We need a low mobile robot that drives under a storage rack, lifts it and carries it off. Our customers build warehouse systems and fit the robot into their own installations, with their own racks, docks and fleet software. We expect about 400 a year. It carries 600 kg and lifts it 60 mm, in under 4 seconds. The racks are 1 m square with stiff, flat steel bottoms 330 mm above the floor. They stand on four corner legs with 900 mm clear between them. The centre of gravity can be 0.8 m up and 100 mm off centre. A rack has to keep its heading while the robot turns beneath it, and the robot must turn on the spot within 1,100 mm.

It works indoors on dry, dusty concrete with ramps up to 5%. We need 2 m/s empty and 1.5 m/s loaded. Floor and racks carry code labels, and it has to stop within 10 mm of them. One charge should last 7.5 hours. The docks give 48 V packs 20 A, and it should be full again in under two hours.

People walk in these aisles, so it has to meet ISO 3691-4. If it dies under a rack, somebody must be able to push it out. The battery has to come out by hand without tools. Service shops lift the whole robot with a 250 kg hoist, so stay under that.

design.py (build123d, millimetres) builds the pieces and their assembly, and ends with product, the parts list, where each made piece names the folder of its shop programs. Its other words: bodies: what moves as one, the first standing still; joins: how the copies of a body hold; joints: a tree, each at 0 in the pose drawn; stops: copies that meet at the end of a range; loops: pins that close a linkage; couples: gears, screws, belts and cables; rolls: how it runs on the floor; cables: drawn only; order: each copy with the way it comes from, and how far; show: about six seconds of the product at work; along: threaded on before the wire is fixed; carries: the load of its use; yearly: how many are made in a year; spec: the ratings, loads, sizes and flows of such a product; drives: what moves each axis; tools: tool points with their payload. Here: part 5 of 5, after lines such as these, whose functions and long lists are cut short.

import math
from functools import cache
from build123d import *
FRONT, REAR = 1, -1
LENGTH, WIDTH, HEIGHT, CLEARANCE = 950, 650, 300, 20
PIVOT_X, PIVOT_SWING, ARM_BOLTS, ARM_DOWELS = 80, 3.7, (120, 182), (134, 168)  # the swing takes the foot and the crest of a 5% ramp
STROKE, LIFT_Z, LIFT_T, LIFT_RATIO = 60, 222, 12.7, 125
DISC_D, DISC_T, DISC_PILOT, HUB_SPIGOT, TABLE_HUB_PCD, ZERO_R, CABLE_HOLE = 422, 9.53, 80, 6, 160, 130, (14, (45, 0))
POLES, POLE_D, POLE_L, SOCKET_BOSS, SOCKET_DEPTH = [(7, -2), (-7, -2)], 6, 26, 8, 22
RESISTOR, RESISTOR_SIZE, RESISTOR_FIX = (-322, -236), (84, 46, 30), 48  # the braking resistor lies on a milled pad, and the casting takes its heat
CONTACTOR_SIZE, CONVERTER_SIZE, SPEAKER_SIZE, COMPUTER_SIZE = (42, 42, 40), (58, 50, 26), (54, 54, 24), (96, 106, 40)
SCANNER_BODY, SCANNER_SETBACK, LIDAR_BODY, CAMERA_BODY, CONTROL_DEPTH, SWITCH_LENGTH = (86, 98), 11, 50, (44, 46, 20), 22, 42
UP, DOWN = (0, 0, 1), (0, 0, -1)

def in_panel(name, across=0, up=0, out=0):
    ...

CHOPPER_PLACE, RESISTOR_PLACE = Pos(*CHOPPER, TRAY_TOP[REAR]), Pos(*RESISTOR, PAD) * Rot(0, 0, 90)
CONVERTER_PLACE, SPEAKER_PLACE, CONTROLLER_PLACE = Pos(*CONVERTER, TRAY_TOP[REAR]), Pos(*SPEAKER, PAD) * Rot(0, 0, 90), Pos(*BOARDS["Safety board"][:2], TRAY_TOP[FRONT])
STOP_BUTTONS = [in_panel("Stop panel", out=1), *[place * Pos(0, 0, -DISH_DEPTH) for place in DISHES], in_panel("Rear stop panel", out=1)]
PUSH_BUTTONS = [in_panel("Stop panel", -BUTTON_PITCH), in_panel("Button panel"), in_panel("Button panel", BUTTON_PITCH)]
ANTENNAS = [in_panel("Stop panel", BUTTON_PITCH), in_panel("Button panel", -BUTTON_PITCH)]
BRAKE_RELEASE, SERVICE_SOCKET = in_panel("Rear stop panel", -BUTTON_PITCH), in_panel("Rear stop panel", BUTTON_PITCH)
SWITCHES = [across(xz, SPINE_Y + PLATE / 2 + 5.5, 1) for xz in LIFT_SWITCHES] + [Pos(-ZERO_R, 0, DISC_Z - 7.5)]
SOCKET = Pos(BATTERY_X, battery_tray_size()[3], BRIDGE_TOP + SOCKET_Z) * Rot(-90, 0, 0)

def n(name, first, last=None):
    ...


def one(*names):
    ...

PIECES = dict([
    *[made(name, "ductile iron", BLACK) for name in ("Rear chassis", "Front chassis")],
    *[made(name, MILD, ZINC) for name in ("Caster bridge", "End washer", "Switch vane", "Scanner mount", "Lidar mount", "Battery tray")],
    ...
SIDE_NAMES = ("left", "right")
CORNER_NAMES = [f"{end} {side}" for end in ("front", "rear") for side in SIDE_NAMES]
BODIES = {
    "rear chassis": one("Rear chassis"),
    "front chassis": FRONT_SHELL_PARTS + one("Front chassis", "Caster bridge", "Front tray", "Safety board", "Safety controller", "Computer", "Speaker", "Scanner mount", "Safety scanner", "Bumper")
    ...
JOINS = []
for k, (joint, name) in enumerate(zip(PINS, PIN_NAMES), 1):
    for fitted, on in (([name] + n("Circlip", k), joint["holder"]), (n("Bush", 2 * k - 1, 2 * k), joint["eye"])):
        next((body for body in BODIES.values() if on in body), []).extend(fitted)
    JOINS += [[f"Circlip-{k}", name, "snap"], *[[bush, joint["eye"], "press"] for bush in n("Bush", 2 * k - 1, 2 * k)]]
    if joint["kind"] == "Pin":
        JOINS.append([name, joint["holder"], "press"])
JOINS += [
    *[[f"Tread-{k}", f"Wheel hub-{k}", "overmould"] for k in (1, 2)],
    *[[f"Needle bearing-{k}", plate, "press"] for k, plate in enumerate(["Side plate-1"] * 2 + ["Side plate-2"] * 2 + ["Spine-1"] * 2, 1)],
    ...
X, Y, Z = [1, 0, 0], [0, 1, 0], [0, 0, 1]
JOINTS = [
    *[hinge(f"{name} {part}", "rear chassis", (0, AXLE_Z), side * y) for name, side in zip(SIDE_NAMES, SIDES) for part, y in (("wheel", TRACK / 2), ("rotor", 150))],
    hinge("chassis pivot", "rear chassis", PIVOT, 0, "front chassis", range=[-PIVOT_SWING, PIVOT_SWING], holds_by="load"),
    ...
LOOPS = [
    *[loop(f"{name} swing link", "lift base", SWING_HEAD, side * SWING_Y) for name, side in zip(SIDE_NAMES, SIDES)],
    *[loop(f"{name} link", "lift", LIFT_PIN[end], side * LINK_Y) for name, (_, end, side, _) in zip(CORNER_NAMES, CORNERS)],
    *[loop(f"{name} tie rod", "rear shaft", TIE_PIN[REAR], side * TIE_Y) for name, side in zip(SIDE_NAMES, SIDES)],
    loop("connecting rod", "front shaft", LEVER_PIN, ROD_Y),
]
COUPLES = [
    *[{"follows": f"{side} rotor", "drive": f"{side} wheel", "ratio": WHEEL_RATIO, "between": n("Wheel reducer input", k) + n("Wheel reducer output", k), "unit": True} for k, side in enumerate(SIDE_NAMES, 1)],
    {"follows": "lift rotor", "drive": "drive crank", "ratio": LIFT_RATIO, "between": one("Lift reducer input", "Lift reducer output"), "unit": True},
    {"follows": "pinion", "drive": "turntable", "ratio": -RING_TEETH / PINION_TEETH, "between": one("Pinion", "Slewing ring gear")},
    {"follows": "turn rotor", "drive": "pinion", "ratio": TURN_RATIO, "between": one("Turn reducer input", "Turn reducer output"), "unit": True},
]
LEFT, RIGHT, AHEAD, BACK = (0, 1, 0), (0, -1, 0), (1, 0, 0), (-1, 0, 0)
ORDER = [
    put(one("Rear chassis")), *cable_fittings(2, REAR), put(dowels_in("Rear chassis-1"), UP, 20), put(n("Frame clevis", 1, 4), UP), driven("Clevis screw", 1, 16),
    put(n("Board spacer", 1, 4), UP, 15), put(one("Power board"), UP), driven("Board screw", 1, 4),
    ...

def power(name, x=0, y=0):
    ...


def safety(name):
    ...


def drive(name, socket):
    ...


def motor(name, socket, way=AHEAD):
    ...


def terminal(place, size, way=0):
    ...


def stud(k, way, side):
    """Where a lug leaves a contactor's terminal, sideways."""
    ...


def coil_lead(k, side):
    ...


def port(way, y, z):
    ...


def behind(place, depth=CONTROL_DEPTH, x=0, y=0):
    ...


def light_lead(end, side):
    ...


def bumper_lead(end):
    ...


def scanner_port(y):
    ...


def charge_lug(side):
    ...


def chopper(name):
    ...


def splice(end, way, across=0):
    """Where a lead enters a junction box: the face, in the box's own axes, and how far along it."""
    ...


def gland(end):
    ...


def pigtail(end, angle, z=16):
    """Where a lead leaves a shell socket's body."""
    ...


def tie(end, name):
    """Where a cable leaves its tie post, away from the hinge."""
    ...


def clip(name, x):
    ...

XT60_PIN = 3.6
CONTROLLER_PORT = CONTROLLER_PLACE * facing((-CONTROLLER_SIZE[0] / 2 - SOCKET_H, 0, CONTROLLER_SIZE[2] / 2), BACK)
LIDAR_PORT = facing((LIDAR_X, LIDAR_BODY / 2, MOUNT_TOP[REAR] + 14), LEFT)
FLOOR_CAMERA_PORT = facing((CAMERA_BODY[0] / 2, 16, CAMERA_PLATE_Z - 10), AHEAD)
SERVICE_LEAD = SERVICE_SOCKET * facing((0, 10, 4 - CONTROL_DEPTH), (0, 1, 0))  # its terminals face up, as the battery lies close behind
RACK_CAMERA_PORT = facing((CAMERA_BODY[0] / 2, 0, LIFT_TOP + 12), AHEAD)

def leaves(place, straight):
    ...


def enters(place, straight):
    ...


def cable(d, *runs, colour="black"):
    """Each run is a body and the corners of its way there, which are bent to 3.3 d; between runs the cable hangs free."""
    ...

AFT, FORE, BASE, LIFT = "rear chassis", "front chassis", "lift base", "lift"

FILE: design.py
# 48 V battery rail: LiFePO4 pack, 24 Ah, which the power switch turns on; its 80 A fuse sits in its face, behind the door. 16 mm2 cores on M5 studs: 48 A with both wheels at their rating, 100 A for seconds.
# Charging: 20 A from the rear contacts through a 30 A fuse and a contactor of its own. The safety board reads the contacts' voltage and that contactor's mirror contact: it closes only on a charger, and a weld is seen.
# Service socket, beside the rear stop button: a hand charger (15 A fuse) reaches and wakes a pack that has cut off, past that contactor; 24 V on its other two pins feeds the brake release through a diode.
# 48 V drive rail: behind the main contactor and its precharge transistor; 30 A fuses, XT60 plugs and 2 x 4 mm2 to the left, right and lift drives (21 A rated, 47 A peak), 15 A and 2 x 2.5 mm2 to the turn drive.
# The brake chopper lies on that rail, on the drives' side of the contactor, with 2 x 4 mm2. From 57 V it switches 0.82 ohm across it, 70 A and 4 kW: a loaded stop from 2 m/s gives 3 kW at first and 1.6 kJ in all.
# Its ready contact, which the resistor's thermal switch opens too, lies in the main contactor's coil.
# With the pack slid out, the power board's blade fuses are changed through the battery door and the window in the tray.
# 24 V rail: converter, 10 A, 7.5 A fuse on the safety board, and a resettable fuse of 0.3 to 2.5 A in each branch; feeds computer, scanner, safety controller, drives' logic, brakes and front lights.
# The power board makes its own 24 V, 0.3 A, for the charge contactor and the rear lights, and the safety board its 5 V, 0.5 A.
# Each motor with its brake, and each encoder, has a cable to its own drive; each drive's bus cable brings 24 V, CAN, the halt line and both safe-torque-off lines, and a wheel drive's also the brake release and its encoder output.
# The safety controller takes the four stop buttons in two pulsed channels, both bumpers, the scanner's outputs, both wheels' speeds, the reset button and the main contactor's mirror contact.
# It chooses the scanner's field by speed (the shortest, for racks and docks, under 0.3 m/s), holds reversing to 0.3 m/s, and has the robot slow down in the warning field.
# A trip drops the halt line, and the drives brake electrically at 1.9 m/s2, or 1.4 in reverse, into the chopper if the pack is full or cut off; at a standstill, or after 1.2 s, it drops their torque, so the holding brakes close at rest.
# Stop buttons and bumpers drop the main contactor too, and stay latched until the reset button is pressed.
# The key switch at the rear opens both wheel brakes so that the robot can be pushed, on the robot's 24 V or the service socket's; the safety controller keeps the torque off meanwhile.
# Start button, limit and zero switches, lights and voice alarm go to the safety board's microcontroller, those of the rear half by way of the power board.
# Lidars, cameras, screen and antennas go to the computer, which also powers the last three and the rear lidar.
# All that sits in a shell is spliced into one loom with one plug: the rear one is undone through the battery door, the front one with its shell raised by 100 mm.
# Not drawn: the small plugs and lugs, the slack of the free loops (60 mm to the lift plate, 100 mm in the front shell's loom) and the ties that bundle the runs
CABLES = [
    cable(8, (AFT, leaves(behind(SOCKET, SOCKET_BOSS, *POLES[0]), 38), (-279, -292, 105), (-241, -112, 103), enters(power("battery plus"), 47)), colour="orange"),  # battery plus
    cable(8, (AFT, leaves(behind(SOCKET, SOCKET_BOSS, *POLES[1]), 44), (-289, -284, 93), enters(power("battery minus"), 48)), colour="orange"),  # battery minus
    cable(4, (AFT, leaves(behind(SOCKET, SOCKET_BOSS, -4, 8), 26), (-323, -272, 99), enters(power("battery data"), 44))),  # battery data
    cable(8, (AFT, leaves(pigtail(REAR, -120, 19), 22), (-242, 248, 84), (-302, 255, 99), enters(power("charge"), 31)), colour="orange"),  # charge, from the rear shell
    cable(6, (AFT, leaves(pigtail(REAR, -75, 19), 28), (-271, 242, 105), (-326, 212, 90), enters(power("hand charger"), 22)), colour="orange"),  # hand charger and rescue supply, from the rear shell
    cable(6, (AFT, leaves(power("charge contactor", y=XT60_PIN), 34), (-399, 181, 85), enters(stud(1, 1, 1), 32)), colour="orange"),  # charge contactor in
    cable(6, (AFT, leaves(power("charge contactor", y=-XT60_PIN), 44), (-356, 189, 81), (-398, 177, 31), enters(stud(1, -1, 1), 38)), colour="orange"),  # charge contactor out
    cable(3, (AFT, leaves(power("charge coil"), 25), (-341, 261, 73), enters(coil_lead(1, -1), 12))),  # charge contactor's coil and mirror contact
    cable(8, (AFT, leaves(power("contactor in"), 44), enters(stud(0, -1, 1), 10)), colour="orange"),  # contactor in
    cable(8, (AFT, leaves(power("contactor out"), 28), (-254, 144, 99), enters(stud(0, 1, 1), 8)), colour="orange"),  # contactor out
    cable(3, (AFT, leaves(power("coil"), 24), (-275, 173, 75), (-254, 138, 75), enters(coil_lead(0, 1), 7))),  # contactor coil and mirror contact
    cable(8, (AFT, leaves(power("chopper"), 34), (-283, 113, 105), enters(chopper("supply"), 29)), colour="orange"),  # brake chopper
    cable(3, (AFT, leaves(power("chopper ready"), 21), (-234, 229, 110), (-233, 7, 126), enters(chopper("ready"), 10))),  # brake chopper's ready contact
    cable(8, (AFT, leaves(chopper("resistor"), 27), (-290, -176, 104), enters(terminal(RESISTOR_PLACE, RESISTOR_SIZE), 29)), colour="orange"),  # braking resistor and its thermal switch
    cable(5, (AFT, leaves(power("converter"), 19), (-289, 248, 92), (-290, 100, 107), enters(terminal(CONVERTER_PLACE, CONVERTER_SIZE, -1), 18))),  # converter in
    cable(5, (AFT, leaves(terminal(CONVERTER_PLACE, CONVERTER_SIZE, 1), 29), (-120, 15, 58), (-56, 81, 31), (31, 132, 34), enters(tie(REAR, "converter"), 10)),
          (FORE, leaves(tie(FRONT, "converter"), 22), (178, 230, 128), enters(safety("supply"), 27))),  # converter out
    cable(8, (AFT, leaves(power("trunk"), 47), (6, 135, 30), enters(tie(REAR, "trunk"), 7)),
          (FORE, leaves(tie(FRONT, "trunk"), 37), (168, 248, 122), enters(safety("trunk"), 48))),  # trunk
    cable(8, (FORE, leaves(CONTROLLER_PORT, 43), (157, 233, 138), enters(safety("controller"), 36))),  # safety controller
    cable(8, (AFT, leaves(power("left drive"), 34), (-227, 130, 116), enters(drive("left", "supply"), 33))),  # left drive supply
    cable(8, (AFT, leaves(power("right drive"), 38), enters(drive("right", "supply"), 35))),  # right drive supply
    cable(7, (AFT, leaves(power("turn drive"), 49), (-194, 226, 79), (3, 70, 30), enters(tie(REAR, "turn drive"), 13)),
          (FORE, leaves(tie(FRONT, "turn drive"), 53), (195, 90, 134), enters(drive("turn", "supply"), 38))),  # turn drive supply
    cable(8, (AFT, leaves(power("lift drive"), 48), (-22, 69, 32), enters(tie(REAR, "lift drive"), 7)),
          (FORE, leaves(tie(FRONT, "lift drive"), 45), (228, 108, 146), enters(drive("lift", "supply"), 28))),  # lift drive supply
    cable(5, (AFT, leaves(power("left bus"), 34), (-183, 217, 65), enters(drive("left", "bus"), 27))),  # left drive bus
    cable(5, (AFT, leaves(power("right bus"), 22), (-249, 215, 100), (-230, 70, 112), enters(drive("right", "bus"), 21))),  # right drive bus
    cable(5, (FORE, leaves(safety("turn bus"), 24), enters(drive("turn", "bus"), 21))),  # turn drive bus
    cable(5, (FORE, leaves(safety("lift bus"), 23), enters(drive("lift", "bus"), 28))),  # lift drive bus
    cable(7, (AFT, leaves(drive("left", "motor"), 19), (-113, 110, 129), enters(motor("left", "motor"), 14))),  # left motor and brake
    cable(4, (AFT, leaves(drive("left", "encoder"), 11), (-123, 71, 118), enters(motor("left", "encoder"), 7))),  # left encoder
    cable(7, (AFT, leaves(drive("right", "motor"), 19), (-114, -111, 129), enters(motor("right", "motor"), 14))),  # right motor and brake
    cable(4, (AFT, leaves(drive("right", "encoder"), 10), (-125, -73, 118), enters(motor("right", "encoder"), 7))),  # right encoder
    cable(7, (FORE, leaves(drive("lift", "motor"), 60), (310, 83, 172)),
          (BASE, (263, -175, 197), enters(motor("lift", "motor"), 57))),  # lift motor and brake
    cable(4, (FORE, leaves(drive("lift", "encoder"), 15), (282, 83, 145)),
          (BASE, (320, -106, 187), (334, -176, 203), enters(motor("lift", "encoder"), 22))),  # lift encoder
    cable(7, (FORE, leaves(drive("turn", "motor"), 45), (307, 139, 159)),
          (LIFT, (347, 113, 128), (337, 87, 127), enters(motor("turn", "motor"), 14))),  # turn motor and brake
    cable(4, (FORE, leaves(drive("turn", "encoder"), 30)),
          (LIFT, (283, 45, 91), enters(motor("turn", "encoder"), 17))),  # turn encoder
    cable(5, (FORE, leaves(scanner_port(20), 17), (302, 145, 146), enters(safety("scanner"), 28))),  # scanner outputs and field choice
    cable(5, (FORE, leaves(safety("computer"), 37), (291, 197, 125), (430, 91, 117), enters(port(AHEAD, 40, 26), 29))),  # computer supply and bus
    cable(3.5, (BASE, leaves(behind(SWITCHES[0], SWITCH_LENGTH), 20), (-40, -82, 146)),
          (AFT, (-37, -76, 131), (-31, -66, 101), (-192, 247, 62), enters(power("top switch"), 28))),  # top limit switch
    cable(3.5, (BASE, leaves(behind(SWITCHES[1], SWITCH_LENGTH), 20), (-63, -84, 118)),
          (AFT, (-72, -80, 109), (-89, -72, 93), (-216, 129, 109), (-253, 246, 105), enters(power("bottom switch"), 21))),  # bottom limit switch
    cable(3.5, (LIFT, leaves(behind(SWITCHES[2], SWITCH_LENGTH), 16), (-106, 15, 192), clip("zero switch", -84), clip("zero switch", 93), (93, 36, 192)),
          (FORE, leaves(tie(FRONT, "zero switch"), 54), (202, 262, 130), enters(safety("zero switch"), 15))),  # zero switch
    cable(4, (LIFT, leaves(RACK_CAMERA_PORT, CABLE_HOLE[1][0] - CAMERA_BODY[0] / 2), clip("rack camera", CABLE_HOLE[1][0]), clip("rack camera", 95), (95, 21, 192)),
          (FORE, leaves(tie(FRONT, "rack camera"), 16), (224, 25, 167), enters(port(BACK, 14, 31), 6))),  # rack camera
    cable(4, (AFT, leaves(FLOOR_CAMERA_PORT, 18), (37, 48, 72), enters(tie(REAR, "floor camera"), 27)),
          (FORE, leaves(tie(FRONT, "floor camera"), 15), (174, 34, 86), (241, 17, 182), enters(port(BACK, -2, 14), 8))),  # floor camera
    cable(4, (AFT, leaves(LIDAR_PORT, 14), (-432, 44, 193), (-438, 15, 99), (-84, -17, 56), (6, -47, 56), enters(tie(REAR, "rear lidar"), 10)),
          (FORE, leaves(tie(FRONT, "rear lidar"), 21), (150, 39, 86), (249, 6, 179), enters(port(BACK, -16, 14), 9))),  # rear lidar
    cable(4, (FORE, leaves(scanner_port(-20), 28), enters(port(BACK, -20, 31), 22))),  # scanner data
    cable(4, (AFT, leaves(pigtail(REAR, -10), 11), (-66, -6, 54), enters(tie(REAR, "screen"), 41)),
          (FORE, leaves(tie(FRONT, "screen"), 16), (248, -59, 192), enters(port(BACK, -30, 14), 9))),  # touch screen, from the rear shell
    cable(6, (AFT, leaves(pigtail(REAR, 135, 19), 21), (-252, 297, 81), enters(power("shell"), 36))),  # stop button, brake release and lights, from the rear shell
    cable(8, (FORE, leaves(pigtail(FRONT, 60, 19), 21), (309, 254, 137), enters(safety("shell"), 51))),  # stop, start and reset buttons and lights, from the front shell
    cable(3, (FORE, leaves(pigtail(FRONT, -150), 7), (436, 149, 97), (440, 52, 139), enters(port(AHEAD, 16, 32), 13))),  # depth camera, from the front shell
    cable(3, (FORE, leaves(pigtail(FRONT, -120), 8), (436, 124, 100), enters(port(AHEAD, 36, 12), 14))),  # left antenna, from the front shell
    cable(3, (FORE, leaves(pigtail(FRONT, -135), 16), (438, 128, 96), enters(port(AHEAD, 22, 12), 14))),  # right antenna, from the front shell
    cable(3.5, (AFT, leaves(behind(SOCKET, SOCKET_BOSS, 4, 8), 24), (-186, -223, 63), enters(tie(REAR, "power switch"), 58)),
          (FORE, leaves(tie(FRONT, "power switch"), 11), (204, 36, 31), enters(pigtail(FRONT, 150, 19), 6))),  # power switch, to the front shell
    cable(3, (FORE, leaves(safety("speaker"), 37), (101, -17, 83), enters(terminal(SPEAKER_PLACE, SPEAKER_SIZE), 14))),  # voice alarm
    cable(2.5, (FORE, leaves(bumper_lead(FRONT), 43), (291, -199, 55), (302, -135, 34), (302, 103, 34), (355, 215, 73), (326, 254, 113), enters(safety("bumper"), 24))),  # front bumper
    cable(2.5, (AFT, leaves(bumper_lead(REAR), 24), (-294, 301, 41), (-304, 309, 75), enters(power("bumper"), 22))),  # rear bumper
    # Each shell's own leads are clipped under its deck, and rise with it
    cable(13, (FORE, leaves(splice(FRONT, AHEAD, 0), 22), (418, 227, 187), enters(gland(FRONT), 15))),  # front shell's loom
    cable(4, (FORE, leaves(behind(STOP_BUTTONS[0]), 13), (370, 157, 200), (277, 212, 202), (266, 211, 204), enters(splice(FRONT, LEFT, 9), 12))),  # front stop button
    cable(4, (FORE, leaves(behind(STOP_BUTTONS[1]), 17), (161, 252, 204), enters(splice(FRONT, BACK, 10), 7))),  # left stop button
    cable(4, (FORE, leaves(behind(STOP_BUTTONS[2]), 14), (163, -242, 196), (238, -144, 215), (289, 50, 215), (287, 107, 212), enters(splice(FRONT, LEFT, -21), 13))),  # right stop button
    cable(3.5, (FORE, leaves(behind(PUSH_BUTTONS[0]), 10), (369, 108, 204), enters(splice(FRONT, LEFT, 3), 10))),  # start button
    cable(3.5, (FORE, leaves(behind(PUSH_BUTTONS[1]), 11), (366, -98, 215), (325, 40, 216), enters(splice(FRONT, LEFT, -9), 10))),  # reset button
    cable(3.5, (FORE, leaves(behind(PUSH_BUTTONS[2]), 11), (375, -102, 205), enters(splice(FRONT, LEFT, -15), 6))),  # power switch
    cable(3, (FORE, leaves(behind(in_panel("Camera bezel"), 0), 20), (436, 13, 88), (457, 33, 76), (452, 80, 161), (432, 93, 188), (350, 142, 203), enters(splice(FRONT, LEFT, 15), 9))),  # depth camera
    cable(3, (FORE, leaves(behind(ANTENNAS[0]), 10), (358, 201, 201), enters(splice(FRONT, LEFT, 21), 12))),  # left antenna
    cable(3, (FORE, leaves(behind(ANTENNAS[1]), 9), (339, -107, 215), (295, 75, 215), (286, 111, 204), enters(splice(FRONT, LEFT, -3), 7))),  # right antenna
    cable(2.5, (FORE, leaves(light_lead(FRONT, 1), 13), (341, 301, 181), enters(splice(FRONT, RIGHT, 20), 16))),  # front left light
    cable(2.5, (FORE, leaves(light_lead(FRONT, -1), 12), (412, -246, 183), (308, -59, 216), (287, 119, 216), enters(splice(FRONT, UP, 20), 15))),  # front right light
    cable(13, (AFT, leaves(splice(REAR, AHEAD, 5), 27), (-191, 304, 221), enters(gland(REAR), 9))),  # rear shell's loom
    cable(6, (AFT, leaves(charge_lug(1), 11), (-450, 17, 226), enters(splice(REAR, BACK, -10), 10)), colour="orange"),  # charge plus
    cable(6, (AFT, leaves(charge_lug(-1), 48), enters(splice(REAR, BACK, -2), 15)), colour="orange"),  # charge minus
    cable(6, (AFT, leaves(SERVICE_LEAD, 8), (-411, -179, 225), (-386, -76, 225), (-378, 13, 225), (-361, 101, 219), enters(splice(REAR, LEFT, 4), 13)), colour="orange"),  # service socket
    cable(4, (AFT, leaves(behind(STOP_BUTTONS[3]), 19), (-399, -118, 221), (-376, 73, 226), enters(splice(REAR, LEFT, -8), 21))),  # rear stop button
    cable(3.5, (AFT, leaves(behind(BRAKE_RELEASE), 13), (-387, -92, 221), (-367, -41, 226), (-367, 26, 217), enters(splice(REAR, BACK, 12), 15))),  # brake release
    cable(4, (AFT, leaves(behind(in_panel("Screen panel"), 0), 16), enters(splice(REAR, UP, 8), 7))),  # touch screen
    cable(2.5, (AFT, leaves(light_lead(REAR, 1), 13), (-402, 262, 98), (-426, 147, 180), enters(splice(REAR, UP, 20), 7))),  # rear left light
    cable(2.5, (AFT, leaves(light_lead(REAR, -1), 14), (-393, -273, 125), (-401, -245, 226), (-358, 106, 226), enters(splice(REAR, LEFT, 16), 8))),  # rear right light
]

product = {
    "name": "Warehouse lifting robot 600 kg",
    "yearly": 400,
    "pieces": PIECES,
    "bodies": BODIES,
    "joins": JOINS,
    "joints": JOINTS,
    "loops": LOOPS,
    "couples": COUPLES,
    "stops": [{"joint": "chassis pivot", "at": PIVOT_SWING, "between": ["Stop arm-1", "Buffer-3"]}, {"joint": "chassis pivot", "at": -PIVOT_SWING, "between": ["Stop arm-1", "Buffer-1"]}],
    "drives": [
        # 2.4 N m x 15 x 0.94; the reducer limits the peak; 2 m/s needs 3580 rpm
        *[{"joint": f"{side} wheel", "by": n("Servo motor", k) + n("Servo rotor", k), "rated": 33, "peak": 75, "speed": 1430, "brake": True} for k, side in enumerate(SIDE_NAMES, 1)],
        # 2.4 N m x 125 x 0.9, less 10% in the bushes, at mid-stroke, where the crank lifts 30.7 mm a radian; far more toward both ends. The peak takes 370 of the reducer's 480 N m
        {"joint": "lift", "by": n("Servo motor", 3) + n("Servo rotor", 3), "rated": 7900, "peak": 10800, "speed": 20, "brake": True},
        # 1.27 N m x 40 x 7.8 would give more: the drive limits the peak to what the reducer bears
        {"joint": "turntable", "by": one("Turn motor", "Turn rotor"), "rated": 150, "peak": 290, "speed": 55, "brake": True},
    ],
    "tools": [{"on": "Load plate-1", "at": [0, 0, HEIGHT], "payload_kg": 600}],
    "carries": [{"on": ["Load plate-1"], "newtons": 5890}],
    "rolls": {"along": X, "wheels": [[f"{side} wheel", f"Tread-{k}"] for k, side in enumerate(SIDE_NAMES, 1)] + [[f"{name} caster wheels", f"Caster wheels-{k}"] for k, name in enumerate(CORNER_NAMES, 1)]},
    "cables": CABLES,
    "order": ORDER,
    "show": [
        {"move": {"roll": 400}, "seconds": 1.5},
        {"move": {"lift": STROKE, "chassis pivot": 0}, "seconds": 1.5},
        {"move": {"turntable": 180}, "seconds": 2},
        {"move": {"roll": 0}, "seconds": 1.5},
        {"move": {"lift": 0, "chassis pivot": 0}, "seconds": 1},
    ],
    "spec": {"size": [LENGTH, WIDTH, HEIGHT], "grams": 193000, "volts": 48, "run_hours": 7.5},
}
